**Product:** a portable four-thread serger (overlocker) for home sewing. It trims the cloth edge, seams it and wraps it in thread in one pass.

**Who needs it, and why**
- Home sewers who make and mend clothes in jersey, cotton and light denim.
- An ordinary sewing machine leaves raw edges and sews stretch cloth slowly.

**Goals**
- At least 1,100 stitches a minute.
- Stitch length from 1.5 to 3 mm. Front-to-rear feed ratio from 0.8 (stretching) to 1.75 (gathering). Both set by hand with the machine closed.
- Cut edge 5 to 6 mm from the left needle, set by hand.
- Foot force on thin cloth settable from 17 to 23 N. Foot lift at least 5 mm.
- Pull on each thread settable from 0.3 to 2 N.
- No skipped stitches in the cloths named above.

**Limits**
- Stored threaded, without cords: at most 380 wide, 300 deep and 400 mm high.
- At most 6.5 kg, carried in one hand.
- Stays put on a smooth table at top speed.
- 300 running hours in a dry room with lint. The user oils it.

**Must fit**
- EL x 705 needles, 2.04 mm flatted shank.
- Thread cones up to 60 mm across and 110 mm tall. The bore tapers from 17.8 mm at the foot to 14.4 mm at 33 mm up.
- 230 V mains through an IEC C14 inlet; speed by foot pedal.

**Safety**
- IEC 60335-2-28.
- The motor must not run while the loopers are open to the user.

**Volume and maker**
- 60,000 a year.
- We are an established sewing machine firm with casting, forging, machining, moulding, presswork, heat treatment, plating and painting in reach, plus regular suppliers of electrical, powder-metal, rubber, wire and standard parts.

## Design

**What the brief means in loads**

I design for 1,300 stitches a minute. I take 30 N of thrust on the needle pair and 30 N at the knife edge as the worst cloth; both are assumptions to be tested. 300 hours at that speed is 23 million stitches, so the shafts and rods run steel on oil-holding bronze.

**Keeping needles and loopers in step**

1. **One frame carries every main bearing.** Loopers pass needles at about 0.1 mm, so a bolted joint between arm and bed would use up much of that gap. The frame is a single aluminium die casting: a 4 mm web with ribs to the front and rear. It holds roughly 0.35 litre of metal, or 0.95 kg. In cast iron it would weigh about 2.5 kg and take the machine to 7 kg, over the limit.

2. **One rotating shaft, low in the machine.** The 10 mm main shaft carries all the eccentrics, fixed by set screws on flats. An upright rod, 143 mm between centres, rocks a shaft in the arm. The alternative is a second rotating shaft in the arm, driven by a belt. With 0.1 mm of belt play on a 9.5 mm pulley radius, the timing shifts 0.6 degrees, or 0.2 mm of looper travel, and this grows with wear. The rod's length stays fixed.

3. **Needle stroke 26.4 mm.** The eccentric's throw is 5 mm, the crank 12.5 mm and the lever 33 mm: 2 × 5 × 33 / 12.5 = 26.4 mm. At the top of the stroke the points stand about 8 and 9.5 mm above the plate. The needles stand 3 mm apart on a bar that leans back 18 degrees. The left one sits 1.6 mm higher and 0.15 mm further back, so that the looper passes both alike.

4. **Two rocking loopers.** Their shafts run front to back, across the main shaft. A 5 mm throw on a 21.5 mm arm gives 13.1 degrees each way. Each rod therefore ends in a spherical bearing that tilts 21 degrees and slides on its pin. The loopers cross 0.35 mm apart.

**Trimming at a width the user can change**

5. **The lower knife sets the width and the upper one follows.** A thumb screw moves the lower knife 2.5 mm. A separate screw for each knife would let the user set them apart. The upper knife's spring presses the blades together with 12.6 N at the widest cut (0.765 N/mm × 16.5 mm). The lower knife's own spring pushes back with 18 N (7.2 × 2.5), so its slide stays against the screw head. The upper knife moves 2.4 × 86 / 26 = 7.9 mm.

**Feeding two dogs from one eccentric**

6. **Movable fulcrums set length and ratio.** An adjustable eccentric would sit inside the covers, but the brief wants both settings made with the machine closed. A fork hangs 40 mm above the main shaft and rocks on a fulcrum 15.5 to 27.5 mm above it. The bar moves 2 × 1.4 × (40 − f) / f, or 1.3 to 4.4 mm. The teeth stand above the plate for about 88% of that, which leaves 1.1 to 3.9 mm a stitch. A reverser and a second link drive the front dog at about 0.7 to 2 times the main feed. Outside levers, clamped by thumb screws, move the fulcrums.

**Holding cloth and thread**

7. **Foot.** A 1.9 N/mm spring is compressed 8 to 14 mm by a slotted brass screw, giving 15 to 27 N along the bar. The lifter raises the bar 5.9 mm.

8. **Tension.** Each dial has a face cam that changes a spring's length by 2.9 mm, for 0.4 to 8.3 N on the discs.

**Power, shaking and safety**

9. **Drive.** A 4,900 rpm, 100 W motor and a 16:60 toothed belt give 1,307 stitches a minute. A half-round balance weight on the main shaft opposes the needles, upper looper and knife.

10. **Covers.** They are flame-retardant ABS, 2.5 mm thick, because mains parts lie behind them. A door switch in series with the motor opens with the looper door. The frame is earthed.

11. **Storage.** The mast telescopes by 145 mm, and the cones stand 78 mm apart behind the arm, above the motor. Their centres lie 58 mm behind the rear cover, which leaves the fingers 40 mm at the carrying recess; at 38 mm they would have 20 mm, too tight for a safe hold. If a hand leans on an outer cone with 30 N, it bends the stand's shelf with 30 × 58 = 1,740 N mm and twists it with 30 × 117 = 3,510 N mm. That is 7 MPa of bending and 14 MPa of shear, together 26 MPa against about 40 MPa for ABS. How far the cone then sags is to be tested.

**How the pieces are made at 60,000 a year**

- Frame: die cast, then drilled, reamed and tapped in a jig. It needs draft and even walls.
- Covers, door, base, stand, dials, handwheel, lifter: injection moulded, with bosses along the pull.
- Eccentrics, cranks, levers, dogs: sintered steel, with the outline along the press and cross holes added afterwards.
- Rods and needle link: sintered oil-holding bronze, eyes reamed.
- Shafts and bars: sawn, milled and ground. The needle bar, presser bar and looper holder are hardened after tapping.
- Loopers and needle guard: metal injection moulded stainless steel, hardened and polished.
- Knives: blanked tool steel, hardened, bevel ground last.
- Plates, foot, brackets, guides: pressed from sheet. The needle plate and the foot's sole are case-hardened.
- Swivels, studs, pressure screw: cold headed.
- Springs: coiled. Mast crossbar and eyes: bent wire, welded, then plated.

**Bought**

Motor, belt and pulleys, bronze bushes, spherical bearings, needles, pins, screws, telescopic mast, inlet with switch, door switch, lamp, pedal.

**Order of assembly**

1. Press the bushes into the frame; fit the guide swivel.
2. Hold the feed group, drives, collars and balance weight in place and feed the main shaft through them.
3. Fit the needle guard, dogs, lower knife and loopers.
4. Fit the needle drive, presser bar, lifter, needle plate, knife arm, foot and needles.
5. Fit the tension units, lamp, motor, belt and wiring.
6. Fit the front cover, then the upper knife on its stud, the door, the other covers (first joining the leads to the inlet and the pedal cord in the rear one), the feed levers and the handwheel.
7. Add the stand, mast and cloth plate; thread and test.

**Check against the brief**

- Speed: met, 1,307 a minute.
- Stitch length: met, about 1.1 to 3.9 mm.
- Feed ratio: met, about 0.7 to 2.
- Cut edge: met, 4.5 to 7 mm. The stitch finger is fixed at 6.4 mm, so loops lie loose on narrower cuts; their look is to be tested.
- Foot force: 16 to 28 N vertically (15.3 and 26.7 N / cos 18°, without friction): met at 23 N, but not shown at 17 N, as 0.5 mm of cloth adds 1 N and the weight of the bar and foot about 0.6 N. A presser spring 1 mm shorter must take 2 N off both ends.
- Foot lift: 5.6 mm vertically at the foot's pin, but missed at the front of the sole. The lifted foot's pin drops 0.2 mm in its hook, and the foot then dips about 4.5 degrees, until the rear of its sole, 9 mm behind the pin, has closed a gap of 0.7 mm under the holder. That leaves about 3.4 mm at the front, 25 mm ahead of the pin (5.6 − 0.2 − 25 × 0.71 / 9), until the cloth pushes it level. A higher lift would bring the foot into the upper looper's path. Before release a hook must be worked out that holds the pin almost without play and still lets the foot rock, with a heel on the holder that stops the dip; the model has neither. Only 0.6 mm can be lost at the front, and each 0.1 mm of drop costs 0.1 × (1 + 25 / 9) = 0.4 mm of it. Whether the foot then still follows a thick seam under its heel is to be tested.
- Thread pull: 0.17 to 3.3 N if friction is 0.2 on both faces; to be tested.
- Skipped stitches: to be tested.
- Size: met, 345 × 268 × 348 mm with 60 mm cones and the mast down.
- Mass: met, 5.45 kg. The rear cover has a carrying recess, and 60 mm cones leave about 40 mm behind it for the fingers; carrying the machine threaded is to be tested. The cones end level with the back of the motor housing, so they add nothing to the depth of 268 mm.
- Staying put: to be tested. I estimate 37 N of upward shake against 53 N of weight; the front feet go light and rely on their suction cups. Before release the cups' hold must be worked out against the load on each foot; if it falls short, the balance weight must change.
- 300 hours: to be tested. The covers still need oil holes for the user to reach the bushes behind the web.
- Needles, cones and inlet: met. The needle seats are 2.06 mm wide; the cone pins taper from 17.6 to 14.2 mm at 32 mm up, where the bore is 14.5 mm; 60 mm cones stand 18 mm apart; the inlet is a C14. An electronic pedal sets the speed.
- Motor stop: met when the door opens: the plunger, held 5 mm in, breaks the circuit before the door has tipped 5 mm at the switch. But a finger can press the bare plunger with the door open, so it needs a guard, which the model lacks. The rest of IEC 60335-2-28: to be tested.

**Trade-offs I accept**

- With the cloth plate off, the arm is free for only 24 mm, short of the needles, so cuffs cannot be sewn round it.
- The fixed finger rules out a rolled hem.
- Raising the foot does not release the thread tension.
- The foot changes with a thumb screw, which is slower than a snap fitting.

design.py (build123d, millimetres) builds the pieces and their assembly, and ends with product, the parts list, where each made piece names the folder of its shop programs. Part 1 of 4:

FILE: design.py
"""Domestic four-thread overlocker: two needles, two loopers, knife and differential feed on one main shaft."""
import math

from build123d import *


# Covers. An outline is a list of corners (u, v) or (u, v, radius).
WALL, DRAFT, SLIGHT, SEAM = 2.5, 1, 0.6, 0.3  # wall, usual and least draft, gap between covers
BASE_Z, RIM_Z, BED_Z, SKIRT_Z, BROW_Z, TOP_Z = 9, 48, 112, 151, 167, 271.3
HEAD_X, NECK_X, COLUMN_X, CHUTE_X, RIGHT_X = -12, 34, 110, 119, 254
SPLIT_Y, BACK_Y, TAIL_Y = 76, 137, 225  # parting of the covers; back of column and of motor housing
FRONT = [(SPLIT_Y, TOP_Z), (63, 269.6, 40), (51.5, 265.7), (35, 230)]
CROWN = [(129.8, 222, 70), (120, 262, 14), (102, 270.6, 30)]
HEAD = [*FRONT, (33.5, 200, 100), (45, 168.5, 3), (62, 163.7, 40), (SPLIT_Y, 161.9), (96, 162.3, 60), (113, 166, 10), (123.5, 188, 20), *CROWN]
HOUSING = [(TAIL_Y, 101, 6), (180, 111), (BACK_Y, BED_Z), (BACK_Y, 192), *CROWN]
CLOTH_X, CLOTH_END = -25, 89
CLOTH = [(-36, 48.3, 28), (208, 48.3, 28), (208, 112.4, 28), (-36, 112.4, 28)]
ARM_Y = (13.5, 77)
ARM_X, LOOPER_BOX_X, BED_X, ARM_Z = 6, 30, 45, 62  # the steps of the bed cover
DOOR_X, DOOR_BACK, DOOR_SLIDE, DOOR_OPEN = 75, 31, 9, 97.5  # open, it lies on the table
HINGE = Vector(6, 15)
DOOR_LUGS, HINGE_RIB = (108, 209.6), (139, 146)
BAY_X, BAY_Y, GUARD_BACK = 85, 45, 29  # where the chute's back wall ends, and the knife guard beside the blade
SLOT_X = [80.5 + 29 * k for k in range(4)]
DIAL, DIAL_D, DIAL_W, DIAL_SEAT = Vector(57, 242), 35, 12.5, 5.5
DIAL_TURN, DIAL_BORE, CAM_LEAD, CAM_Z = 144, 5.1, 3.6, 14.65  # each way from the middle: 0.4 to 8 N on the discs
GUIDES, RECESS_Y, GUARD_X = [(88, 198), (104, 198)], 54, 72.5
GUARD_TAB = (178, 183)  # a tab of the take-up guard stands in a slot of the front cover
FEET = [(67, 27), (232, 27), (75, 140), (236, 195)]
MAST, CONE_PITCH, EYES, STAND_Z, BAR_Z = Vector(173, 195), 78, (-117, -43.5, 43.5, 117), 174, 345.3
CONE_X = [MAST.X + CONE_PITCH * (k - 1.5) for k in range(4)]
MAST_L, MAST_TRAVEL, TRAY_R, TRAY_Z, CONE_PIN = 172, 145, 17, 160, 32
GRIP_X, GRIP_Z, GRIP_Y = (122, 206), (230, 252), 97  # the recess that it is carried by

# Frame and drive, in the y-z plane
WEB_Y, WEB_BACK, FRAME_Z = 71, 75, 12
LEFT_RIB, FEED_RIB, HEAD_RIB, KNIFE_RIB, RIGHT_RIB = (49.5, 56.5), (85.5, 92), (92, 98.5), (152, 158.5), (221.5, 228)
SPINE_RIB, CROSS_RIB, GUARD_LUG, FEED_SLOT = (140, 144), (182, 186), (79.35, 84), (67.85, 74.25)
MAIN, ROCK, KNIFE_PIVOT = Vector(98, 62), Vector(110, 205), Vector(124, 122)
PLAY, RUN, PRESS, LIGHT_PRESS = 0.04, 0.03, 0.02, 0.01  # off a ground shaft or sheave; on a reamed eye; off the hole of a pressed pin, and that in sintered steel
RING_PRESS = 0.03  # off the seat of a spherical bearing's ring (P7), which nothing else keeps in its rod
THROW, SHEAVE, KNIFE_THROW, FEED_THROW, SMALL_SHEAVE, FLANGE = 5, 24, 1.2, 1.4, 16.5, 8
NEEDLE_ROD, NEEDLE_CRANK, NEEDLE_LEVER, NEEDLE_LINK, LEVER_SKEW = 143, 12.5, 33, 12, 18.2  # needle stroke 26.4
KNIFE_ROD, KNIFE_CRANK = 60, 26  # knife stroke 8
LOOPER_ROD, BALL_ARM = 32, 21.5  # the loopers swing 13 degrees each way
FEED_PIN, FULCRUM, FULCRUM_RISE = 40, 21.5, 6  # above the main shaft: feed 1.1 to 3.9 mm a stitch
HARD_EYE, PUNCHED_EYE = 4.06, 4.1  # for a 4 mm pin, reamed or punched in a piece that is hardened afterwards
REGULATORS, CRANK_ANGLES = (60, 22), (180, 165.8)  # the cranks that carry the fulcrums of the length fork and of the ratio link
REVERSER, REVERSER_ARM, RATIO_Y = Vector(108, 89), Vector(11, -16), 119  # the main feed bar rocks the reverser, which works the ratio link of the front bar
RATIO_MARKS = (-6.3, 0, 7.2, 13.3)  # angles of the differential lever for 0.7, 1, 1.5 and 2 times the main feed, at any stitch length
LEVER_ANGLES, CLAMP_R, LEVER_T = (0, 115), 38.5, 4  # the levers that set them, and where their thumb screws stand
BELT_SPAN, BELT_SLOPE, PULLEYS = 90.6, 13, (60, 16)  # 4,900 rpm gives 1,300 stitches a minute
MOTOR_PLATE_T, MOTOR_HOLES, LOCK_T = 3, (-17, 17), 0.9  # the plate rings well above the motor's speed; its screws have lock washers
# Along x: where each bush and eccentric starts, and the side play between neighbours
MAIN_X, LEFT_BUSH, ROCK_BUSH, KNIFE_BUSH, RIGHT_BUSH, ROCK_X, KNIFE_ARM_X, GAP = 49, 49.3, 90.8, 150, 220, 83.7, 127, 0.1
FEED_ECCENTRIC, LOOPER_ECCENTRICS, KNIFE_ECCENTRIC, BUSH_L, ROD_T, SHEAVE_W = 82.2, (96.4, 149.4), 110.6, 10, 5.8, 6.2
CRANK_X = RIGHT_BUSH - GAP - FLANGE
BALANCE_X, BALANCE_L, BALANCE_R, BALANCE_LAG = 171.5, 26, 21.5, 25  # the balance weight; its lag lies between the needles' and the upper looper's
# Loopers, in the x-z plane. The lower one starts 3.2 left of the needles and passes 1.1 and 1.4 above their eyes.
# The upper one rises behind its eye, and carries its own eye past both needles before they come down.
LOWER, UPPER, SWIVEL = Vector(86, 30), Vector(182, 30), Vector(103, 76)
LOWER_R, LOWER_ARM, LOWER_SET, UPPER_ARM, UPPER_SET, UPPER_LAG, HOLDER_L = 76, 30, 131, 78, 8, 40, 64
LOWER_Y, UPPER_Y, HOLDER_Y, ARMS_Y, UPPER_HUB = 49.4, 51, 54.3, 68.9, 9.09
TAKE_UP_R, TAKE_UP_PITCH, TAKE_UP_SET = 16, 8, 80  # two screws hold the take-up on the upper arm, at this angle to it
LOOPER_T, BLADE_T, HUB_L, SWIVEL_BORE, HOLDER_TAIL, SHAFT_END_Y = 3.3, 1.5, 18.1, 5.5, 6.5, 107.5
HUB_NOSE, BALL = 15, (6, 13, 16, 9, 5)  # the rods' spherical bearings: bore, ball, outside, and the widths of both rings
LOWER_EYE, UPPER_EYE = (LOWER_R - 1.2, 92.8), (7.3, 16.3)  # radius and angle; along and across the holder
HEEL_EYE, SHANK_EYE, KNEE_EYE, GROOVE_DEPTH, SCARF, LOOPER_PEG = (LOWER_R - 1.2, 115), (46, 129.5), (6, 2), 0.55, 0.25, 20
LOOPER_GUIDES, GUIDE_EYES, GUIDE_SCREW = [(168, 152, 90), (132, 82, 180), (90, 55, 180)], (46, 41), 6  # x, z and angle; y of the eyes for the upper and the lower thread
# Sewing point. The bars lean back; v lies across them and w along them.
NEEDLE_X, NEEDLE_Y, LEAN, GAUGE, PRESSER_V = 74, 51, 18, 3, 20
NEEDLE_STEP, NEEDLE_SET, NEEDLE_EYE, NEEDLE_FLAT = 1.6, 0.15, 34.4, 0.75  # the left needle stands higher and further back, so that the looper passes both alike
NEEDLE_SEATS, TAKE_UP_EYES = [(-GAUGE / 2, NEEDLE_SET, 4.7), (GAUGE / 2, 0, 2)], [(-20.8, -12.4), (-17.2, -9.4)]
JAWS_X, GUARD_T, GUARD_SCREWS = (71.5, 76.9), 2.5, [(60, 93.5), (66.5, 93.5)]  # the needle guard
BARS = Pos(0, NEEDLE_Y, BED_Z) * Rot(-LEAN, 0, 0)
CLAMP_W, NEEDLE_W, CLAMP_SCREW, PRESSER_W, HOLDER_SCREW, HOLDER_X = 26.5, 33.1, 39, 21, 28, 67
CLAMP_RELIEF = (2.2, 3)  # v and height of the step behind the needles, in which the lifted foot stands
LUG_W, BUSH_W, LUG_T, LUG_X, LINK_V, TAKE_UP_V, BLOCK_W, LIFT_W, RIDER_T = (69, 126), (67, 124.2), 7, 60, -6, -12, 94.5, 84.5, 6
LIFTER, LIFTER_STOP, LIFT_ANGLE = (10, 72.5), 8, 58
PRESSURE_W, PRESSURE_TURNS, PRESSURE_SCREW = 120, 3, (10, 17.5, 12, 23)  # its foot; turns each way; thread, its length, head, length over all
GUIDE_PIN, GUIDE_PIN_D, LAMP_V = (79, 12.2), 5, -4.5  # the pin keeps the presser bar from turning
KNIFE_X, KNIFE_STUD, WIDTH_TRAVEL = 79.5, Vector(38, 140), 2.5  # drawn at its widest: the cut lies 4.5 to 7 from the left needle, clear of the upper looper
NARROW_X, FINGER_X = KNIFE_X - WIDTH_TRAVEL, (76.4, 78.9)  # the narrowest cut; the stitch finger is fixed, so there is no rolled hem
KNIFE_HUB, KNIFE_PUSH, INDEX_R, INDEX_ANGLE, PARK_ANGLE, KNIFE_PIN = 12, 6.5, 9.5, -62, 90, (0, -4.8)  # pushed to the right and turned to the rear, the upper knife parks
SLIDE_Y, SLIDE_X, BRACKET_T = 22, (62, 62 + WIDTH_TRAVEL, 73.5, 78), 3  # the bracket's flange; the hubs, web and face of the lower knife's slide
KNIFE_SCREWS, SLIDE_PINS, WIDTH_SCREW = [(SLIDE_Y, 101.5), (SLIDE_Y, 90.5)], [(SLIDE_Y, 96), (SLIDE_Y, 69.5)], (SLIDE_Y, 78)
PLATE_T, PLATE_SCREWS = 2.5, [(51, 24), (51, 62)]
FOOT_PIN, FOOT_T, THUMB_SLOPE, THUMB_TIP, HOOK = Vector(59, 117), 1.2, 10, 1.1, 45
FEED_X, DOG_Y, DOG_Z, DOG_STEM = (68, 71.1), (62, 36.3), (110.8, 110.5), 26.5  # rear dog, front dog
DOG_TEETH, DOG_WIDTHS, STEM_Y, BAR_END = (7, 6), ((4.5, 11.2), (0, 4.5)), (62, 38.5), 4
# Screws that join covers and frame
BASE_SCREWS = [(53, 95), (142.5, 22), (225, 58), (225, 120)]
FRONT_SCREWS = [(102, 176, 48.5), (214, 249, 46)]  # x, z and the y at which the boss starts
REAR_SCREWS = [(95, 220, 120, 127.5), (225, 220, 120, 127.5), (225, 150, 134.3, BACK_Y)]  # x, z, y of the frame, y under the head
BED_SCREWS, SIDE_SCREWS = [(84, 94), (96, 84)], [(100, 165), (46, 24)]
END_SCREWS, STAND_SCREWS, HEAD_SCREW, HEAD_SEAT, TAB_Y = [(28, 88), (56, 88)], [(157, 182), (189, 182)], (25, 222), 128.1, 125.3
BRACKET_SCREWS, MOTOR_SCREWS = [(54, 89), (54, 98)], [(140, 24), (146, 50)]
TENSION_SCREW, TENSION_PITCH, GUARD_SCREW = (15, 216), 8.5, (78.3, 214)
EARTH, EARTH_Y, DOOR_SWITCH, PLUNGER_Y = (170, 100), 77.5, (192, 135), 65.5
INLET, GROMMET, PANEL, PEDAL = (145, 79.5), (181, 84), 2, (262, 258, 0)
CORD_LEAD, CORD_R = 12, 33  # the pedal's cord runs straight out of its grip, then bends down and to the right
CABLE_CLIPS, CLIP_EYE, REAR_LIPS = [(171, 116), (163, 200)], (8, 3.7), [(122, 142), (160, 180)]
HEAD_RIBS, HEAD_HOOK = [(1, 0.5), (3, 0.5), (5, 0.3), (7, 0.6), (10, 0.5), (12, 0.5)], (16, 21.5, 69, 77)  # side of HEAD and place along it; x and y of the hook's window


def polar(radius, angle):
    return Vector(radius, 0).rotate(Axis.Z, angle)


def heading(v):
    return math.degrees(math.atan2(v.Y, v.X))


def meet(p, r, q, s):
    """The point r from p and s from q, to the left of the line from p to q."""
    d = (q - p).length
    return p + polar(r, heading(q - p) + math.degrees(math.acos((r * r + d * d - s * s) / (2 * r * d))))


def slope(depth, draft=DRAFT):
    return abs(depth) * math.tan(math.radians(draft))


def rect(u0, u1, v0, v1, r=0):
    return [(u0, v0, r), (u1, v0, r), (u1, v1, r), (u0, v1, r)]


def outline(corners, inset=0):
    """The face within anticlockwise corners, moved in by inset."""
    points, runs = [Vector(*c[:2]) for c in corners], []
    for k, p in enumerate(points):
        a, b = (p - points[k - 1]).normalized(), (points[(k + 1) % len(points)] - p).normalized()
        turn = math.atan2(a.cross(b).Z, a.dot(b))
        inward = (a + b).normalized().rotate(Axis.Z, 90)
        p += inward * (inset / math.cos(turn / 2))
        if sum(corners[k][2:]):
            r = math.copysign(max(corners[k][2] - math.copysign(1, turn) * inset, 0.4), turn)
            runs.append([p - a * (r * math.tan(turn / 2)), p + inward * (r / math.cos(turn / 2) - r), p + b * (r * math.tan(turn / 2))])
        else:
            runs.append([p])
    edges = []
    for last, run in zip(runs[-1:] + runs, runs):
        edges += [Edge.make_line(last[-1], run[0])] + ([Edge.make_three_point_arc(*run)] if run[1:] else [])
    return Face(Wire(edges))


def across(axis, at):
    return {"x": Plane.YZ.offset(at), "y": Plane.XZ.offset(-at), "z": Plane.XY.offset(at)}[axis]


def prism(axis, corners, start, end, draft=0, inset=0):
    """An outline drawn along an axis from start to end; it narrows by the draft."""
    root = across(axis, start) * outline(corners, inset)
    if not draft:
        return Solid.extrude(root, across(axis, end).origin - across(axis, start).origin)
    tip = across(axis, end) * outline(corners, inset + slope(end - start, draft))
    return Solid.make_loft([root.outer_wire(), tip.outer_wire()], ruled=True)


def pin(axis, centre, d, start, end, draft=0):
    """A round boss or hole along an axis from start to end; it narrows by the draft."""
    plane = Plane(across(axis, start).from_local_coords(centre), z_dir=across(axis, end).origin - across(axis, start).origin)
    if draft:
        return Solid.make_cone(d / 2, d / 2 - slope(end - start, draft), abs(end - start), plane)
    return Solid.make_cylinder(d / 2, abs(end - start), plane)


def rib(corners, x0, x1, root, tip, draft=DRAFT, inset=0):
    """A y-z outline between x0 and x1 whose flanks close in from y = root to y = tip."""
    plan = [(x0, root), (x0 + slope(tip - root, draft), tip), (x1 - slope(tip - root, draft), tip), (x1, root)]
    return (prism("x", corners, x0 - 20, x1 + 20, inset=inset) & prism("z", plan, -50, 400)).solid()


def ring(d, bore, z0, z1):
    return (pin("z", (0, 0), d, z0, z1) - pin("z", (0, 0), bore, z0, z1)).solid()


def turned(profile):
    """An (r, z) outline revolved about z."""
    return Solid.revolve(Plane.XZ * outline(profile), 360, Axis.Z)


def cut(*shapes):
    add(list(shapes), mode=Mode.SUBTRACT)


def on_x(x, at, angle=0, way=1):
    """A piece on an axis along x; its own x points at angle in the y-z plane."""
    return Plane((x, at.X, at.Y), x_dir=(0, polar(1, angle).X, polar(1, angle).Y), z_dir=(way, 0, 0)).location


def on_y(y, at, angle=0, way=-1):
    """A piece on an axis along y; its own x points at angle in the x-z plane."""
    return Plane((at.X, y, at.Y), x_dir=(polar(1, angle).X, 0, polar(1, angle).Y), z_dir=(0, way, 0)).location


def leaning(v, w):
    return Vector(NEEDLE_Y, BED_Z) + Vector(v, w).rotate(Axis.Z, -LEAN)


MOTOR = MAIN + polar(BELT_SPAN, -BELT_SLOPE)
REGULATOR = [MAIN + Vector(math.sqrt(REGULATORS[0] ** 2 - FULCRUM_RISE ** 2), FULCRUM), Vector(RATIO_Y + REGULATORS[1], MAIN.Y + FULCRUM)]
SWING = math.degrees(math.asin(FULCRUM_RISE / REGULATORS[0]))
MARKS = [[SWING * k / 2 for k in range(-2, 3)], RATIO_MARKS]
CLAMPS = [centre + polar(CLAMP_R, angle) for centre, angle in zip(REGULATOR, LEVER_ANGLES)]


# Covers. A skin(w) is the body moved in by w: the cover is skin(0) less skin(WALL).
def base_skin(w=0):
    plan = [(0, 0, 6), (300, 0, 6), (300, TAIL_Y, 6), (COLUMN_X - 2, TAIL_Y, 8), (26, 149.5, 10), (0, 149.5, 6)]
    with BuildPart() as skin:
        add(prism("z", plan, RIM_Z, BASE_Z + w, DRAFT, w))
        fillet(skin.edges().group_by(Axis.Z)[0], 5 - w)
    return skin.part


def base_edges():
    """For the door and the belt cover."""
    return [prism("z", rect(DOOR_X - 1, 400, -20, 14), 0, RIM_Z + 1, DRAFT), prism("z", rect(RIGHT_X - 0.8, 400, -20, 300), 0, RIM_Z + 1, DRAFT)]


def make_base():
    floor = BASE_Z + WALL
    with BuildPart() as base:
        add(base_skin())
        cut(base_skin(WALL))
        cut(*base_edges())
        cut(prism("z", rect(-5, 0.5, 33.5, 34.3), RIM_Z + 1, 0, -SLIGHT))  # seam of the front corner
        add([pin("z", p, 10, floor, FRAME_Z) for p in BASE_SCREWS] + [pin("z", p, 7, floor, floor + 8, DRAFT) for p in FEET])
        cut(*[pin("z", p, 3.4, 0, FRAME_Z) for p in BASE_SCREWS], *[pin("z", p, 2.7, 0, 30) for p in FEET])
        cut(*[prism("z", rect(x, x + 2.5, 166, 206, 1), 0, 20) for x in range(156, 216, 7)])  # vents under the motor
        add(prism("y", [(0.05, RIM_Z), (2.45, RIM_Z), (2.45, RIM_Z + 0.5), (1.3, RIM_Z + 1.2), (1.1, RIM_Z + 1.2), (0.05, RIM_Z + 0.45)], 41, 49))  # catch for the cloth plate, with a 30 degree ramp
        add(prism("z", rect(BED_X, BED_X + 2, -5, 200), floor, RIM_Z - 0.2, 0.5) & base_skin(1))  # shuts the drive off from the tray under the cloth plate
    return base.part


def bed_skin(w=0):
    root, bottom = COLUMN_X - SEAM, RIM_Z - 0.4
    with BuildPart() as skin:
        add(prism("x", [(ARM_Y[0], ARM_Z, 10), (ARM_Y[1], ARM_Z, 10), (ARM_Y[1], BED_Z + 0.5), (ARM_Y[0], BED_Z + 0.5)], root, ARM_X + w, 0.5, w))
        add(prism("x", rect(*ARM_Y, bottom + 0.4, BED_Z + 0.5), root, LOOPER_BOX_X + w, 0.5, w))
        add(prism("x", [(50, bottom + 0.4), (208, bottom + 0.4, 28), (208, BED_Z + 0.5, 28), (50, BED_Z + 0.5)], root, BED_X + w, 0.5, w))
    return skin.part


def bed_openings():
    """For the needle plate, the loopers and the frame."""
    return [prism("x", rect(16.9, 74.2, 100, 120), 120, 37.7, 0.5), prism("x", rect(0, 71.5, 40, 120), 120, CLOTH_END, 0.5),
            prism("x", rect(16.5, 170, 40, 60), 120, BED_X + WALL + 0.5, 0.5)]


def bed_pockets():
    return [pin("x", p, 6.6, BED_X - 1, BED_X + 2.6, DRAFT) for p in BED_SCREWS]


def make_bed_cover():
    with BuildPart() as cover:
        add(bed_skin())
        cut(bed_skin(WALL))
        cut(*bed_openings())
        add([pin("x", p, 11, BED_X + WALL, LEFT_RIB[0] + slope(p[0] - WEB_BACK), DRAFT) for p in BED_SCREWS])
        cut(*bed_pockets())
        cut(*[pin("x", p, 3.4, BED_X, 60) for p in BED_SCREWS], *[pin("x", p, 7, 0, ARM_X + 5) for p in END_SCREWS])
    return cover.part


def cloth_skin(w=0):
    gap, end = SEAM + w, CLOTH_END + 21
    with BuildPart() as skin:
        add(prism("x", CLOTH, CLOTH_X + WALL, CLOTH_END - w, 0.5, w))
        cut(prism("x", [(ARM_Y[0], ARM_Z, 10), (ARM_Y[1], ARM_Z, 10), (ARM_Y[1], 130), (ARM_Y[0], 130)], end, ARM_X - gap, 0.5, -gap))
        cut(prism("x", rect(*ARM_Y, 30, 130), end, LOOPER_BOX_X - gap, 0.5, -gap), prism("x", rect(50, 230, 30, 130), end, BED_X - gap, 0.5, -gap))
    return skin.part


def cloth_catch():
    return prism("z", rect(-2, 2.4, 40, 50), RIM_Z - 1, RIM_Z + 4)


def make_cloth_plate():
    with BuildPart() as plate:
        add(cloth_skin())
        cut(cloth_skin(WALL))
        pad = [(ARM_X - 1, ARM_Z), (LOOPER_BOX_X - 1, ARM_Z), *[(x, ARM_Z + slope(COLUMN_X - x, 0.5) - 0.05) for x in (LOOPER_BOX_X - 1, ARM_X - 1)]]
        add([prism("y", pad, y, y + 2) for y in (30, 58)])  # two ribs under the free arm hold it down on its catch
        cut(cloth_catch(), *[pin("x", p, 3.2, 0, ARM_X) for p in END_SCREWS])
    return plate.part


def make_cloth_plate_end():
    face, seat = CLOTH_X + WALL, ARM_X - SEAM - WALL
    with BuildPart() as end:
        add(prism("x", CLOTH, face, CLOTH_X))
        fillet(end.edges().group_by(Axis.X)[0], 1.5)
        add(prism("x", CLOTH, face, face + 3, inset=WALL + 0.15) - prism("x", CLOTH, face, face + 3, inset=WALL + 1.6))
        add([pin("x", p, 6.4, face, seat, 0.5) for p in END_SCREWS])
        cut(*[pin("x", p, 2.4, seat, face + 2, 0.5) for p in END_SCREWS])
    return end.part


def head_skin(w=0):
    with BuildPart() as skin:
        add(prism("x", HEAD, NECK_X - SEAM, HEAD_X + w, DRAFT, w))
        if not w:
            fillet(skin.edges().group_by(Axis.X)[0], 2)
    return skin.part

def on_head(side, part):
    """At the rim of the head cover, on a side of its outline: x runs along that side, y inward, z to the right."""
    p, q = (Vector(*HEAD[k % len(HEAD)][:2]) for k in (side, side + 1))
    return on_x(NECK_X - SEAM, p + (q - p) * part, heading(q - p))


def head_holes():
    return {"+Y": pin("y", HEAD_SCREW, 3.2, 120, 170), "-Z": prism("z", rect(*HEAD_HOOK), 140, 168)}

def make_head_cover():
    depth, land = NECK_X - SEAM - HEAD_X - 2, WALL + 0.15
    with BuildPart() as cover:
        add(head_skin())
        add(prism("x", rect(110.5, 112.5, 161.5, 170), NECK_X - SEAM, -8, 0.5))  # lip under the rear edge
        cut(head_skin(WALL), *head_holes().values())
        for side, part in HEAD_RIBS:  # ribs that reach into the front and rear covers
            profile = [(1.8, -depth), (8, -depth), (7, 6), (land + 0.8, 6), (land + 0.1, 4), (land, 0), (1.8, 0)]
            add(on_head(side, part) * (prism("x", profile, -2, 2) & prism("z", rect(-0.95, 0.95, -5, 15), -depth, 6, 0.5)))
    return cover.part


SCOOP = [(0, 100), (47, 100), (47.5, 207, 45), (35, 230), (0, 230)]
SLOPE = [*FRONT, (18, BROW_Z), (4, 115), (100, 115), (100, 270.6)]


def front_skin(w=0):
    out = 60 * bool(w)  # the room runs out at the open ends
    with BuildPart() as skin:
        add(prism("x", HEAD, NECK_X - out, COLUMN_X + 5, inset=w))
        add(rib(SLOPE, COLUMN_X + w, 330, SPLIT_Y + 10, 0, SLIGHT, w))
        scoop = prism("z", [(SLOT_X[0], -9), (CHUTE_X + 0.8, -9), (CHUTE_X, 33), (111.5, 48), (SLOT_X[0], 48)], 100, 240, inset=-w)
        cut(scoop & prism("x", SCOOP, 0, 200, inset=-w))
        cut(rib([(0, 150), (RECESS_Y, 150), (RECESS_Y, 226), (35, 230), (0, 231)], 47.5 - w, SLOT_X[0] + 2 + w, 0, 70, DRAFT, -w))
        lip = 1.8 * bool(w)
        for k, x in enumerate(SLOT_X):  # thread slots, 7 deep
            profile = [*FRONT, (47.5, 207, 45), (47, 150), (100, 150), (100, 270.6)] if k < 2 else SLOPE
            slot = rib(rect(0, 100, 228 if k == 0 else 150, 290), x - 1.9 - lip, x + 1.9 + lip, 0, 100, 0.5)
            cut(slot - prism("x", profile, 0, 300, inset=7 + lip))
        if w:
            cut(*[rib([(30, 232), (42, 232), (55.5, 260.3), (55.5, 275), (30, 275)], x - 3.1, x + 20.8, 20, 60, 0.5) for x in SLOT_X])
        add(prism("y", rect(NECK_X - out, RIGHT_X + out, 100, 300), SPLIT_Y, -5, 0 if w else 0.5), mode=Mode.INTERSECT)
    return skin.part


def front_windows():
    """For the dials, the take-up, the tab of its guard, and the sewing space."""
    window = [(20, 230.5), (62, 231.5), (62, 259.6), (51.4, 260.3, 1.5), (52.2, 264.2), (20, 265)]
    return [*[rib(window, x - 2, x + 19, 20, 62) for x in SLOT_X], prism("y", rect(52, 71.3, 173, 223, 2), RECESS_Y - 1, RECESS_Y + 3),
            prism("y", rect(GUARD_X - 0.1, GUARD_X + 0.9, GUARD_TAB[0] - 0.3, GUARD_TAB[1] + 0.3), RECESS_Y - 1, RECESS_Y + 3),
            prism("y", rect(90, 300, 90, SKIRT_Z), 47.2, -5), prism("y", rect(90, 300, 90, BROW_Z), DOOR_BACK + SEAM, -5)]


def front_openings():
    """For the door, the bars and the lamp, the first dial, and the tension brackets."""
    steps = [(90, 90), (300, 90), (300, BROW_Z + 0.3), (CHUTE_X + 4, BROW_Z + 0.3), (CHUTE_X + 4, SKIRT_Z), (COLUMN_X + 2.4, SKIRT_Z), (COLUMN_X + 2.4, 114), (90, 114)]
    return [prism("y", steps, SPLIT_Y + 1, -5, 0.5),
            prism("y", rect(44, 83, 155, 171), SPLIT_Y + 1, RECESS_Y + WALL, DRAFT), prism("y", rect(82.8, 90, 224, 233), 60, 43.5, SLIGHT),
            *[prism("y", rect(x - 4.6, x - 1, 233, 251), 62, 48.4, DRAFT) for x in SLOT_X]]


def make_front_cover():
    skin = front_skin()
    with BuildPart() as cover:
        add(skin)
        cut(front_skin(WALL))
        cut(*front_windows(), *front_openings())
        add([pin("y", (x, z), 6.8, y, WEB_Y, 0.5) - prism("x", [(0, 232), (35.8, 232), (51.5, 265.7), (0, 265.7)], 0, 300) for x, z, y in FRONT_SCREWS])
        cut(*[pin("y", (x, z), 2.4, WEB_Y, y + 2, 0.5) for x, z, y in FRONT_SCREWS])
        add([pin("y", GUARD_SCREW, 5.8, RECESS_Y + 1, RECESS_Y + 5.9), *[pin("y", p, 4, 48.5, 52) for p in GUIDES]])
        cut(pin("y", GUARD_SCREW, 2.3, RECESS_Y - 1, RECESS_Y + 6), *[pin("y", p, 1.35, 45, 53) for p in GUIDES])
        x, z = HEAD_HOOK[1] - 0.2, 165.7  # a hook snaps into the head cover
        add(prism("y", [(x - 4.3, z), (x - 1.1, z - 1.4), (x - 0.1, z - 1.4), (x, z), (NECK_X + 1, z), (NECK_X + 1, z + 1.8), (x - 4.3, z + 1.5)], SPLIT_Y, SPLIT_Y - 6, 0.5))
        add(prism("y", rect(NECK_X - 5, NECK_X + 3.5, 160, z + 2.2), 54, SPLIT_Y, SLIGHT) & skin)
        for x in SLOT_X:  # marks by each dial: more, index, less
            for z, wide, high in ((252.5, 3, 0.6), (252.5, 0.6, 3), (247, 4.5, 0.6), (242.5, 3, 0.6)):
                cut(prism("y", rect(x - 5.5 - wide / 2, x - 5.5 + wide / 2, z - high / 2, z + high / 2), 30, 60) - prism("x", SLOPE, 0, 300, inset=0.35))
    return cover.part


def grip_room(w=0):
    return prism("y", rect(*GRIP_X, *GRIP_Z, 6), BACK_Y, GRIP_Y - w, DRAFT, -w)


def rear_skin(w=0):
    out = 60 * bool(w)
    with BuildPart() as skin:
        add(prism("x", HEAD, NECK_X - out, COLUMN_X + 6, inset=w))
        add(rib([(SPLIT_Y, TOP_Z), (50, 270), (50, 0), (TAIL_Y, 0), *HOUSING], COLUMN_X - 0.1 + w, 330, SPLIT_Y - 10, 230, 0.5, w))
        add(prism("y", rect(NECK_X - out, RIGHT_X + out, RIM_Z - out, 300), SPLIT_Y, 240, 0 if w else 0.5), mode=Mode.INTERSECT)
        cut(grip_room(w))
    return skin.part


def rear_openings():
    """For the presser bar, the lifter and the bed; and the thinner panel that the inlet and the cord grip snap behind."""
    return [prism("y", rect(50.5, 84, 155, 171), SPLIT_Y - 1, 97, DRAFT), prism("y", rect(52, 60.8, 155, 188), SPLIT_Y - 1, 130, 0.5),
            prism("y", rect(100, 116, 30, 109.5), SPLIT_Y - 1, 170, 0.5), prism("y", rect(119, 189, 63.5, 95, 2), TAIL_Y - WALL - 0.5, TAIL_Y - PANEL)]


def rear_pockets():
    """For the heads of two screws, behind the tab of the head cover, and for a driver on the pressure screw."""
    x, z = HEAD_SCREW
    return [*[pin("y", (u, v), 6.6, 133, head) for u, v, _, head in REAR_SCREWS[:2]], prism("y", rect(x - 10, NECK_X + 0.4, z - 7, z + 7), TAB_Y - 0.7, 133) - pin("y", HEAD_SCREW, 5.8, 120, TAB_Y),
            prism("y", rect(NEEDLE_X - 3.5, NEEDLE_X + 3.5, 246, 264, 3), 127, 108, DRAFT)]


def make_rear_cover():
    (x, z), within = HEAD_SCREW, rear_skin(1)
    with BuildPart() as cover:
        add(rear_skin())
        cut(rear_skin(WALL))
        cut(*rear_openings())
        add([pin("y", (u, v), 10, BACK_Y, y, DRAFT) & within for u, v, y, _ in REAR_SCREWS])  # the bosses give the heads a square seat
        add([pin("y", p, 7, BACK_Y - 1, BACK_Y - 11, DRAFT) for p in STAND_SCREWS])
        add([prism("y", rect(x - 4, NECK_X + 4, z - 7, z + 7, 1), TAB_Y + 1.5, TAB_Y - 2.9, DRAFT), pin("y", HEAD_SCREW, 5.8, TAB_Y - 1, TAB_Y - 7, DRAFT)])  # tab for the head cover
        cut(*rear_pockets(), *[pin("y", p[:2], 3.4, 110, 140) for p in REAR_SCREWS], *[pin("y", p, 2.7, 120, 140) for p in STAND_SCREWS], pin("y", HEAD_SCREW, 2.3, 110, 130))
        cut(prism("y", rect(INLET[0] - 23.75, INLET[0] + 23.75, INLET[1] - 13.75, INLET[1] + 13.75), 220, 230))
        cut(pin("y", GROMMET, 10, 220, 230) & prism("y", rect(0, 300, GROMMET[1] - 4.5, GROMMET[1] + 4.5), 220, 230))
        cut(*[prism("y", rect(u, u + 2.5, 58, 90, 1), 220, 230) for u in range(193, 240, 7)])  # vents
        lip = TAIL_Y - WALL - 0.2  # behind the base's rim, it takes the pull on the plug
        add([prism("x", [(lip - 2, RIM_Z - 4), (lip - 0.4, RIM_Z - 4), (lip, RIM_Z), (lip + 1, RIM_Z), (lip + 1, RIM_Z + 4), (lip - 2, RIM_Z + 3.9)], *span) for span in REAR_LIPS])
    return cover.part


def side_pockets():
    return [pin("x", p, 7.2, RIGHT_X + 1, RIGHT_RIB[1] + 2.6, DRAFT) for p in SIDE_SCREWS]


def make_belt_cover():
    edge, inner = [*FRONT, (17.3, 164.4), (29, 164.4), (29, BASE_Z), (TAIL_Y - 0.8, BASE_Z, 5), *HOUSING], RIGHT_X - WALL
    with BuildPart() as cover:
        add(prism("x", edge, RIGHT_X, inner, inset=WALL + SEAM))
        add(prism("x", edge, inner, inner - 3, inset=WALL + SEAM) - prism("x", edge, inner, inner - 3, inset=WALL + 2))
        add([pin("x", p, 11.2, inner, RIGHT_RIB[1], DRAFT) for p in SIDE_SCREWS] + [pin("x", p, 10, inner, RIGHT_X - 8, DRAFT) for p in CLAMPS])
        cut(*[pin("x", p, d, 240, end) for p in CLAMPS for d, end in ((5, RIGHT_X - 2), (4.4, 260))])  # the inserts are set from inside
        add(prism("x", rect(63.5, 65.5, 16, 170), inner, RIGHT_RIB[1] + SEAM, 0.6))  # keeps fingers from the belt when the door is open
        cut(*side_pockets(), *[pin("x", p, 3.4, 220, 240) for p in SIDE_SCREWS], pin("x", MAIN, 12, 240, 260), *[pin("x", p, 7, 240, 260) for p in REGULATOR])
        for centre, angle, marks in zip(REGULATOR, LEVER_ANGLES, MARKS):  # scale of each lever
            cut(*[on_x(RIGHT_X, centre, angle + mark) * prism("z", rect(CLAMP_R + 10, CLAMP_R + 13 + 2 * (not mark), -0.3, 0.3), -0.3, 1) for mark in marks])
    return cover.part


def door_skin(w=0):
    face = [(0.2, BASE_Z - 0.2, 6), (60, BASE_Z - 0.2), (60, 200), (26, 200), (3.5, 105, 350), (-2.7, 48, 60)]
    guard = lambda x, back, down: across("x", x) * outline([(60, 121.5), (60, 162 - down), (16.6 + back, 160.4 - down, 7), (8 + back, 122.4, 11)], w)
    with BuildPart() as skin:
        add(rib(face, 0, RIGHT_X - w, DOOR_BACK, -10, DRAFT, w))
        if not w:
            fillet(skin.faces().sort_by(Axis.X)[-1].edges().filter_by_position(Axis.Y, -10, 22), 2.4)
        cut(rib([(-20, 35), (28, 81), (28, 210), (-20, 210)], -10, CHUTE_X + 0.7 + w, -20, 40, DRAFT, -w))  # chute for the trimmings
        cut(prism("y", rect(205, 249, 58.6, 86.6), -6, 12, DRAFT, -w) & prism("z", [(205, -9), (260, -9), (260, 7), (237, 7), (205, -4)], 40, 100, inset=-w))  # finger recess
        add(Solid.make_loft([guard(CHUTE_X + 6, 0.4, 0).outer_wire(), guard(70, 9.5, 3).outer_wire()], ruled=True))  # knife guard
        add(prism("y", rect(0, 300, 0, 220), DOOR_BACK, -10), mode=Mode.INTERSECT)
    return skin.part


def door_edges():
    """What lies beyond the door's left, top and bottom edges. The right wall clears the hinge's axis, for the drill."""
    edge = CLOTH_END + 0.5
    left = [(-20, 0), (DOOR_X, 0), (DOOR_X, RIM_Z - 0.5), (edge, RIM_Z - 0.5), (edge, 121.3), (81.5, 121.3), (81.5, 161.8), (112, 161.8), (112, 230), (-20, 230)]
    return [prism("y", left, DOOR_BACK + 0.1, -10, -0.5), prism("x", [(0, 166.3), (19.5, 166.3), (33, 163), (33, 230), (0, 230)], 0, 300),
            prism("x", [(0.8, 0), (40, 0), (40, 24), (12, HINGE.Y + 2.2), (3.1, HINGE.Y + 2), (2.8, HINGE.Y)], 0, 300), prism("y", rect(70, BAY_X + 1, 115, 130), GUARD_BACK, 40)]


def door_bay(w=0):
    """The chute's back wall slants to behind the knives, and ploughs the strip to the right and down."""
    plan = [(70, 20), (CHUTE_X + 20, 20), (CHUTE_X, 28.5), (BAY_X, BAY_Y), (70, BAY_Y + 0.5)]
    with BuildPart() as bay:
        add(rib([(-20, 35), (52, 104), (52, 210), (-20, 210)], -10, CHUTE_X + 0.7 + w, -20, 60, DRAFT, -w))
        add(prism("z", plan, 60, 130, inset=-w), mode=Mode.INTERSECT)
        add(prism("y", rect(BAY_X, 130, 60, 121), 28.5, 60, DRAFT) if w else prism("y", rect(70, 130, 60, 121.5), 22, 60, DRAFT), mode=Mode.INTERSECT)
    return bay.part


def door_latch():
    """Hooks behind the bed cover's front wall. As the door shuts, its ramp meets the cloth plate first and slides the door to the right."""
    edge, wall = CLOTH_END + 0.5, ARM_Y[0] + WALL + 0.5
    plan = [(edge + 4, 15), (edge + 3.6, 43, 1.5), (edge, 43), (edge - 5, 33), (edge - 5, wall), (edge, wall), (edge, 15)]
    return prism("z", plan, 60, 75) & prism("y", rect(70, 100, 65.5, 68.3), 12, 44, 0.5)


def door_lugs():
    lug = [(1.5, HINGE.Y - 2.9), (HINGE.X + 2.9, HINGE.Y - 2.8, 2.7), (HINGE.X + 2.9, HINGE.Y + 2.8, 2.7), (1.5, HINGE.Y + 6)]
    return [rib(lug, x, x + 4, 1, 10, 0.5) for x in DOOR_LUGS]


def make_door():
    with BuildPart() as door:
        add(door_skin())
        cut(door_skin(WALL))
        add(door_bay(WALL))
        cut(*door_edges())
        cut(door_bay())
        add([door_latch(), *door_lugs()])
        cut(*[pin("x", HINGE, 3.2, x - 1, x + 5) for x in DOOR_LUGS])
        x, z = DOOR_SWITCH  # a ribbed finger presses the door switch
        finger = [(x - 14, z - 1.2), (x - 5.7, z - 1.2), (x - 5.7, z - 8), (x - 3.3, z - 8), (x - 3.3, z - 1.2), (x + 5, z - 1.2), (x + 5, z + 1.2), (x - 14, z + 1.2)]
        add(prism("y", finger, 5, PLUNGER_Y, 0.5) & (door_skin(1) + prism("y", rect(0, 300, 0, 220), DOOR_BACK, 80)))
    return door.part


TRAY = rect(CONE_X[0] - TRAY_R, CONE_X[3] + TRAY_R, MAST.Y - TRAY_R, MAST.Y + TRAY_R, TRAY_R - 1)
SHELF = (MAST.X - 47, MAST.X + 47)


def stand_room():
    """The hollows under the tray and its shelf, and in its pins."""
    shelf = rect(SHELF[0] + WALL, SHELF[1] - WALL, 120, MAST.Y - TRAY_R)
    return [prism("z", TRAY, TRAY_Z, STAND_Z - WALL, DRAFT, WALL), prism("z", shelf, TRAY_Z, STAND_Z - WALL, DRAFT),
            *[pin("z", (x, MAST.Y), 13.4, STAND_Z - WALL, STAND_Z + CONE_PIN - WALL, 3) for x in CONE_X]]


def make_stand():
    back, top = MAST.Y - TRAY_R + 2, STAND_Z + 14
    side = [(BACK_Y, TRAY_Z), (back, TRAY_Z), (back, STAND_Z), (BACK_Y + 3, STAND_Z), (BACK_Y + 2.8, top), (BACK_Y, top)]
    with BuildPart() as stand:
        add([prism("z", TRAY, TRAY_Z, STAND_Z, DRAFT), prism("x", side, 0, 300) & prism("z", rect(*SHELF, 100, 200), TRAY_Z, top, DRAFT)])
        add([pin("z", (x, MAST.Y), 17.6, STAND_Z, STAND_Z + CONE_PIN, 3) for x in CONE_X])
        cut(*stand_room())
        add([pin("z", MAST, 13.5, STAND_Z - 1, TRAY_Z, DRAFT), pin("z", MAST, 13.5, STAND_Z, top, DRAFT)])
        cut(pin("z", MAST, 8.1, TRAY_Z + WALL, 200, -0.5), pin("z", MAST, 3.4, 150, 170), *[pin("y", p, 3.8, 130, 145) for p in STAND_SCREWS])
    return stand.part


def make_mast_hub():
    with BuildPart() as hub:
        add(turned([(3.52, -10), (5.2, -10), (5.4, -3.5), (7, -2), (7, 0), (6.95, 1.8, 0.6), (0, 2.4), (0, -2.3), (3.45, -2.3)]))
        cut(pin("x", (0, 0), 2, -8, 8))
    return hub.part


def make_foot():
    with BuildPart() as foot:
        add(turned([(20, 0), (20, 1.2), (15, 5, 12), (7, 7), (7, BASE_Z), (1.9, BASE_Z), (1.9, 6), (4.5, 6), (5, 4.4), (14, 2.4, 10), (18, 0)]))
    return foot.part


def make_dial():
    """Its spring holds the face cam on its hub against a pin in the stud; the ends of the cam are its stops."""
    r, hub, span = DIAL_D / 2, CAM_Z - 1.7, DIAL_TURN + math.degrees(math.asin(1 / 5.9))
    with BuildPart() as dial:
        add(turned([(5.8, 0), (r - 1.8, 0), (r, 2.5), (r - 0.15, DIAL_W, 0.6), (r - 2.2, DIAL_W), (r - 2.35, 2), (7.85, 2), (7.7, 18), (5.95, 18), (5.85, 7.5), (4.3, 7.5), (4.2, hub),
                    (DIAL_BORE / 2, hub), (DIAL_BORE / 2, DIAL_SEAT), (5.7, DIAL_SEAT)]))
        ramp = Solid.sweep(Plane.XZ * outline(rect(5, 9, 0, 6)), Wire(Edge.make_helix(CAM_LEAD, CAM_LEAD * span / 180, 7)), is_frenet=True)
        cut(Pos(0, 0, CAM_Z - CAM_LEAD * span / 360) * Rot(0, 0, -span) * ramp)
        with PolarLocations(r + 3.5, 20):  # flutes, for the finger and the detent
            add(pin("z", (0, 0), 8, 4.5, DIAL_W + 1, -DRAFT), mode=Mode.SUBTRACT)
        with PolarLocations(r - 0.9, 9, 18, 2 * DIAL_TURN, endpoint=True):  # ticks of the scale
            add(prism("z", rect(-0.4, 2, -0.3, 0.3), -1, 2.2), mode=Mode.SUBTRACT)
    return dial.part


def d_hole(d, flat, floor, mouth, draft=0):
    return (pin("z", (0, 0), d, floor, mouth, -draft) & prism("z", rect(-d, flat, -d, d), floor, mouth, -draft)).solid()


def make_handwheel():
    with BuildPart() as wheel:
        add(turned([(24.5, 0), (27, 0), (26, 28, 4), (2.2, 28), (2.2, 25), (4, 25), (4, 10), (7.4, 10), (7.7, 25.5), (23.6, 25.5, 1.5)]))
        cut(d_hole(10, 4, 25, 9, SLIGHT))
        with PolarLocations(29.8, 24):
            add(pin("z", (0, 0), 7, 6, 29, -3), mode=Mode.SUBTRACT)
    return wheel.part


def make_lifter():
    """x lies along v and y along w. The nose raises the lifting slide by 5.9 and passes its centre by 6 degrees."""
    nose, half = polar(15.45, 96 - LIFT_ANGLE), LIFT_ANGLE / 2
    with BuildPart() as lifter:
        with BuildSketch():
            add(hull(6, 2.5, nose.length).rotate(Axis.Z, heading(nose)))
            add(outline([(-3, -4), (2, -12), (17, -22), (24.5, -28.5, 3), (28, -38, 2), (39.5, -38, 3), (37, -29.5, 4), (29, -25, 4), (13.5, -11), (13, 9), (0, 4)]))
            Circle(2.55, mode=Mode.SUBTRACT)
            SlotArc(Edge.make_three_point_arc(*[polar(LIFTER_STOP, -a) for a in (0, half, LIFT_ANGLE)]), 3.05, mode=Mode.SUBTRACT)
        extrude(amount=3)
        add([ring(9, 5.1, 3, 5.75), prism("z", [(25, -29.5), (28.3, -37.5, 2), (39, -37.5, 3), (36.5, -30, 3)], 0, -1.4)])
    return lifter.part


# Frame
def frame_cores():
    return [*[pin("y", centre, 11.2, 88, 70, 1.5) for centre in (LOWER, UPPER)], pin("y", SWIVEL, 11.4, WEB_BACK, 60, 1.5),
            prism("y", rect(124, 138, 112, 143, 3), WEB_BACK, WEB_Y, 2)]

def frame_casting():
    """The web stands across the pull; ribs grow from it to the rear and to the front. Slides form the lugs, the sole and the right face."""
    right, y, nose = RIGHT_RIB[1], WEB_BACK, [(HINGE.X - 3, HINGE.Y + 3, 2.9), (HINGE.X - 3, FRAME_Z, 2.9)]
    web = [(LEFT_RIB[0], 0), (240, 0), (240, 258), (198, 258), (198, 228), (80, 228), (80, 169), (113.5, 169), (113.5, 106),
           (FEED_SLOT[1], 106), (FEED_SLOT[1], 45), (FEED_SLOT[0], 45), (FEED_SLOT[0], 104), (LEFT_RIB[0], 104)]  # the slot guides the feed bars near the dogs
    with BuildPart() as frame:
        add(prism("y", web, y, WEB_Y, 2))
        add(rib([(y, 0), (112, 0), (112, 72, 4), (102, 80, 4), (101, 99, 5), (y, 104)], *LEFT_RIB, y, 170))
        add(rib([(y, 76), (165, 77.6, 4), (165, 90, 4), (y, 96)], *FEED_RIB, y, 170))
        add(rib([(y, 108), (133.5, 112, 6), (133.5, 132, 6), (y, 140)], *KNIFE_RIB, y, 170))
        add(rib([(y, 169), (100, 169.6), (119.5, 197), (120, 197.5), (120, 230), (86, 244), (y, 244.3)], 80, HEAD_RIB[1], y, 170))
        add(rib([(y, 169), (y, 194), (63, 190), (63, 172)], 80, HEAD_RIB[1], y, 0))
        add(rib([(y, 0), (158, 0), (158, 68), (166, 76), (166, 91), (134.3, 104), (134.3, 160), (120, 197), (120, 228), (y, 232)], RIGHT_RIB[0], 240, y, 170))
        add(rib([(y, FRAME_Z), (y, 46), *nose], RIGHT_RIB[0], 240, y, 0))
        add(rib([(y, FRAME_Z), (y, 18.5), (HINGE.X - 3, 17.9, 2.9), nose[1]], HINGE_RIB[0] - 0.6, HINGE_RIB[1] + 0.6, y, 0))
        add(rib([(y, 0), (89, 0), (89, 72), (112, 100), (112, 160), (104, CROSS_RIB[1]), (y, 226)], *SPINE_RIB, y, 170))  # these two hold the needles to the loopers
        add(prism("z", [(HEAD_RIB[0] + 2, y), (RIGHT_RIB[0] + 2, y), (RIGHT_RIB[0] + 2, 84), (200, 84), (SPINE_RIB[1], 102), (HEAD_RIB[0] + 2, 102)], 0, 300) & prism("y", rect(0, 300, *CROSS_RIB), y, 110, DRAFT))
        add(rib([(y, 87.5), (y, 99.5), (56, 99, 3), (56, 88, 3)], *GUARD_LUG, y, 0, SLIGHT))
        add([*[pin("y", centre, 20, y, end, 1.5) for centre in (LOWER, UPPER) for end in (70, 88)], pin("y", SWIVEL, 18, y, 60, 1.5), pin("y", EARTH, 10, y, EARTH_Y, 3)])
        cut(*frame_cores())
        for x in (LEFT_RIB[1], FEED_RIB[1], HEAD_RIB[1], *KNIFE_RIB, RIGHT_RIB[0]):  # the roots of the ribs are eased
            root = frame.edges().filter_by_position(Axis.X, x - 0.01, x + 0.01).filter_by_position(Axis.Y, y - 0.01, y + 0.01).filter_by(Axis.Z)[0].bounding_box()
            add(prism("z", [(x - 1.2, y), (x, y - 1), (x + 1.2, y), (x, y + 1.2)], root.min.Z + 0.5, root.max.Z - 0.5))
        cut(prism("x", rect(0, 300, -10, FRAME_Z), 0, 300), prism("x", rect(-10, 300, -10, 300), right, 300), prism("x", rect(0, 200, 160, 300), 0, HEAD_RIB[0]))
        add([BARS * prism("x", rect(-8.3, 27.8, w - 0.2, w + LUG_T + 0.2, 1.5), HEAD_RIB[0], LUG_X, 0.6) for w in LUG_W])
    return frame.part


def frame_holes():
    """(kind, d, start, end) of every hole that is finished in the casting."""
    along_x = lambda p, x0, x1: (Vector(x0, *tuple(p)[:2]), Vector(x1, *tuple(p)[:2]))
    along_y = lambda p, y0, y1: (Vector(tuple(p)[0], y0, tuple(p)[1]), Vector(tuple(p)[0], y1, tuple(p)[1]))
    in_lug = lambda x, v, w: [(BARS * Pos(x, v, h)).position for h in (w + LUG_T + 0.5, w - 0.5)]
    left, right, (v, w) = RIGHT_RIB[0] - 1, RIGHT_RIB[1], LIFTER
    reamed = [(14, *along_x(MAIN, *span)) for span in ((right, left), LEFT_RIB[::-1])]
    reamed += [(12, *along_x(p, *span)) for p, rib_x in ((ROCK, HEAD_RIB), (KNIFE_PIVOT, KNIFE_RIB)) for span in ((right, left), rib_x[::-1])]
    reamed += [(6, *along_x(p, *span)) for p in REGULATOR for span in (FEED_RIB, (right, left))]
    reamed += [(3 - PRESS, *along_x(HINGE, right, left))]
    reamed += [(12, *along_y(p, 70, 88)) for p in (LOWER, UPPER)] + [(12, *along_y(SWIVEL, 60, WEB_BACK))]
    reamed += [(10, *in_lug(NEEDLE_X, 0, lug)) for lug in LUG_W[::-1]] + [(10, *in_lug(NEEDLE_X, PRESSER_V, LUG_W[0])[::-1]), (4 - PRESS, *along_x(REVERSER, *FEED_RIB))]
    reamed += [(GUIDE_PIN_D - PRESS, *in_lug(*GUIDE_PIN, LUG_W[0])), (3 - PRESS, *along_x(leaning(v + LIFTER_STOP, w), LUG_X, LUG_X + 11))]
    tapped = [(4, *along_x(leaning(v, w), LUG_X, LUG_X + 11)), (3, *along_x(leaning(LAMP_V, w), LUG_X, LUG_X + 7.5))]
    tapped += [(3, Vector(x, y, FRAME_Z), Vector(x, y, FRAME_Z + 7.5)) for x, y in BASE_SCREWS] + [(3, *along_x(p, *LEFT_RIB)) for p in BED_SCREWS]
    tapped += [(d, *along_x(p, right, left)) for d, screws in ((3, SIDE_SCREWS), (4, MOTOR_SCREWS)) for p in screws]
    tapped += [(3, *along_y(p, WEB_Y, WEB_Y + (8 if p[0] < HEAD_RIB[1] else 4))) for p in BRACKET_SCREWS + tension_screws()]
    tapped += [(3, *along_y(p, WEB_Y, WEB_BACK)) for p in guide_screws() + CABLE_CLIPS] + [(PRESSURE_SCREW[0], *in_lug(NEEDLE_X, PRESSER_V, LUG_W[1]))]
    tapped += [(4, *along_y(EARTH, WEB_Y, EARTH_Y))] + [(3, *along_y(p, p[2], p[2] - 9)) for p in REAR_SCREWS]
    drilled = [(3.1, *along_x(HINGE, *HINGE_RIB)), (12, *along_y(DOOR_SWITCH, WEB_Y, WEB_BACK))] + [(3.2, *along_y(p, WEB_Y, WEB_BACK)) for p in FRONT_SCREWS]
    drilled += [(3.6, *along_x(p, *GUARD_LUG)) for p in GUARD_SCREWS]  # wide, so that the guard can be set to the needles
    drilled += [(5, *along_y((LOOPER_ECCENTRICS[0] + FLANGE / 2, MAIN.Y), WEB_Y, WEB_BACK))]  # for the key that times the lower looper
    drilled += [(GUIDE_PIN_D + 0.2, *in_lug(*GUIDE_PIN, LUG_W[1]))]  # lets the drill, the reamer and the guide pin through to its seat
    return [(kind, *hole) for kind, holes in (("drill", drilled), ("ream", reamed), ("tap", tapped)) for hole in holes]


def tension_screws():
    """Two for each bracket; the upper ones also hold the detents."""
    return [(x + TENSION_SCREW[0], TENSION_SCREW[1] - down) for down in (0, TENSION_PITCH) for x in SLOT_X]


def guide_screws():
    return [Vector(x, z) + polar(GUIDE_SCREW, angle) for x, z, angle in LOOPER_GUIDES]


def make_frame():
    with BuildPart() as frame:
        add(frame_casting())
        cut(*[Solid.make_cylinder(d / 2, (end - start).length, Plane(start, z_dir=end - start)) for _, d, start, end in frame_holes()])
    return frame.part


# Sintered eccentrics, rods and levers. Screws in pieces that move are set with thread lock, which is not listed
def hull(r0, r1, length):
    """Two circles on the x axis and the band between them."""
    a = math.degrees(math.acos((r0 - r1) / length))
    end = Vector(length, 0)
    return Face(Wire([Edge.make_three_point_arc(polar(r0, a), (-r0, 0), polar(r0, -a)), Edge.make_line(polar(r0, -a), end + polar(r1, -a)),
                      Edge.make_three_point_arc(end + polar(r1, -a), (length + r1, 0), end + polar(r1, a)), Edge.make_line(end + polar(r1, a), polar(r0, a))]))


def set_hole(d, z, reach):
    """For a set screw, from the bore out along -x."""
    return pin("x", (0, z), d, 0, -reach)


def eccentric(throw, sheave, width, stock):
    with BuildPart() as part:
        add([pin("z", (-throw, 0), sheave + 4, 0, FLANGE), pin("z", (-throw, 0), sheave - PLAY + 2 * stock, FLANGE, FLANGE + width)])
        cut(pin("z", (0, 0), 10, 0, 30), set_hole(4, FLANGE / 2, 30))
    return part.part


def make_eccentric(stock=0):
    return eccentric(THROW, SHEAVE, SHEAVE_W, stock)


def make_feed_eccentric(stock=0):
    return eccentric(FEED_THROW, SMALL_SHEAVE, 8.4, stock)


def make_knife_eccentric(stock=0):
    return eccentric(KNIFE_THROW, SMALL_SHEAVE, 8.5, stock)


def collar(d, bore, length, screw):
    with BuildPart() as part:
        add(ring(d, bore, 0, length))
        cut(set_hole(screw, length / 2, d))
    return part.part


def make_collar():
    return collar(20, 10, 6.4, 3)


def make_small_collar():
    return collar(13, 6, 6, 3)


def make_looper_collar():
    """Takes the end play of the lower looper's shaft, and of the knife's."""
    return collar(18, 8, 8, 4)


def make_balance_weight():
    """Its heavy side falls as the needles, the knife and the upper looper rise."""
    with BuildPart() as weight:
        with BuildSketch():
            Circle(BALANCE_R)
            Rectangle(BALANCE_R, 3 * BALANCE_R, align=(Align.MIN, Align.CENTER), mode=Mode.INTERSECT)
            Circle(10)
            fillet(vertices().filter_by_position(Axis.X, -0.1, 0.1), 1.5)
        extrude(amount=BALANCE_L)
        cut(pin("z", (0, 0), 10, 0, BALANCE_L), Rot(0, 0, BALANCE_LAG) * set_hole(4, BALANCE_L / 2, 20))
        chamfer(weight.faces().sort_by(Axis.Z)[-1].inner_wires()[0].edges(), 0.5)
    return weight.part


def make_looper_hub():
    """Its nose holds the pin on which the ball of the rod's bearing slides."""
    with BuildPart() as hub:
        extrude(hull(9, 6, HUB_NOSE - 3) & outline(rect(-10, HUB_NOSE, -10, 10)), HUB_L, dir=(0, 0, 1))
        cut(pin("z", (0, 0), 8, 0, HUB_L), pin("x", (0, HUB_L / 2), 6 - LIGHT_PRESS, 0, 20), set_hole(4, HUB_L / 2, 20))
    return hub.part


def rod(sheave, length, eye):
    with BuildPart() as part:
        with BuildSketch():
            Circle(sheave / 2 + 3.5)
            add(hull(6, 4, length))
            with Locations((length, 0)):
                Circle(eye / 2 + 3.2)
                Circle(eye / 2, mode=Mode.SUBTRACT)
            Circle(sheave / 2, mode=Mode.SUBTRACT)
        extrude(amount=ROD_T)
    return part.part


def make_needle_rod():
    return rod(SHEAVE, NEEDLE_ROD, 5 + RUN)


def make_knife_rod():
    return rod(SMALL_SHEAVE, KNIFE_ROD, 5 + RUN)

def make_looper_rod():
    return rod(SHEAVE, LOOPER_ROD, BALL[2] - RING_PRESS)
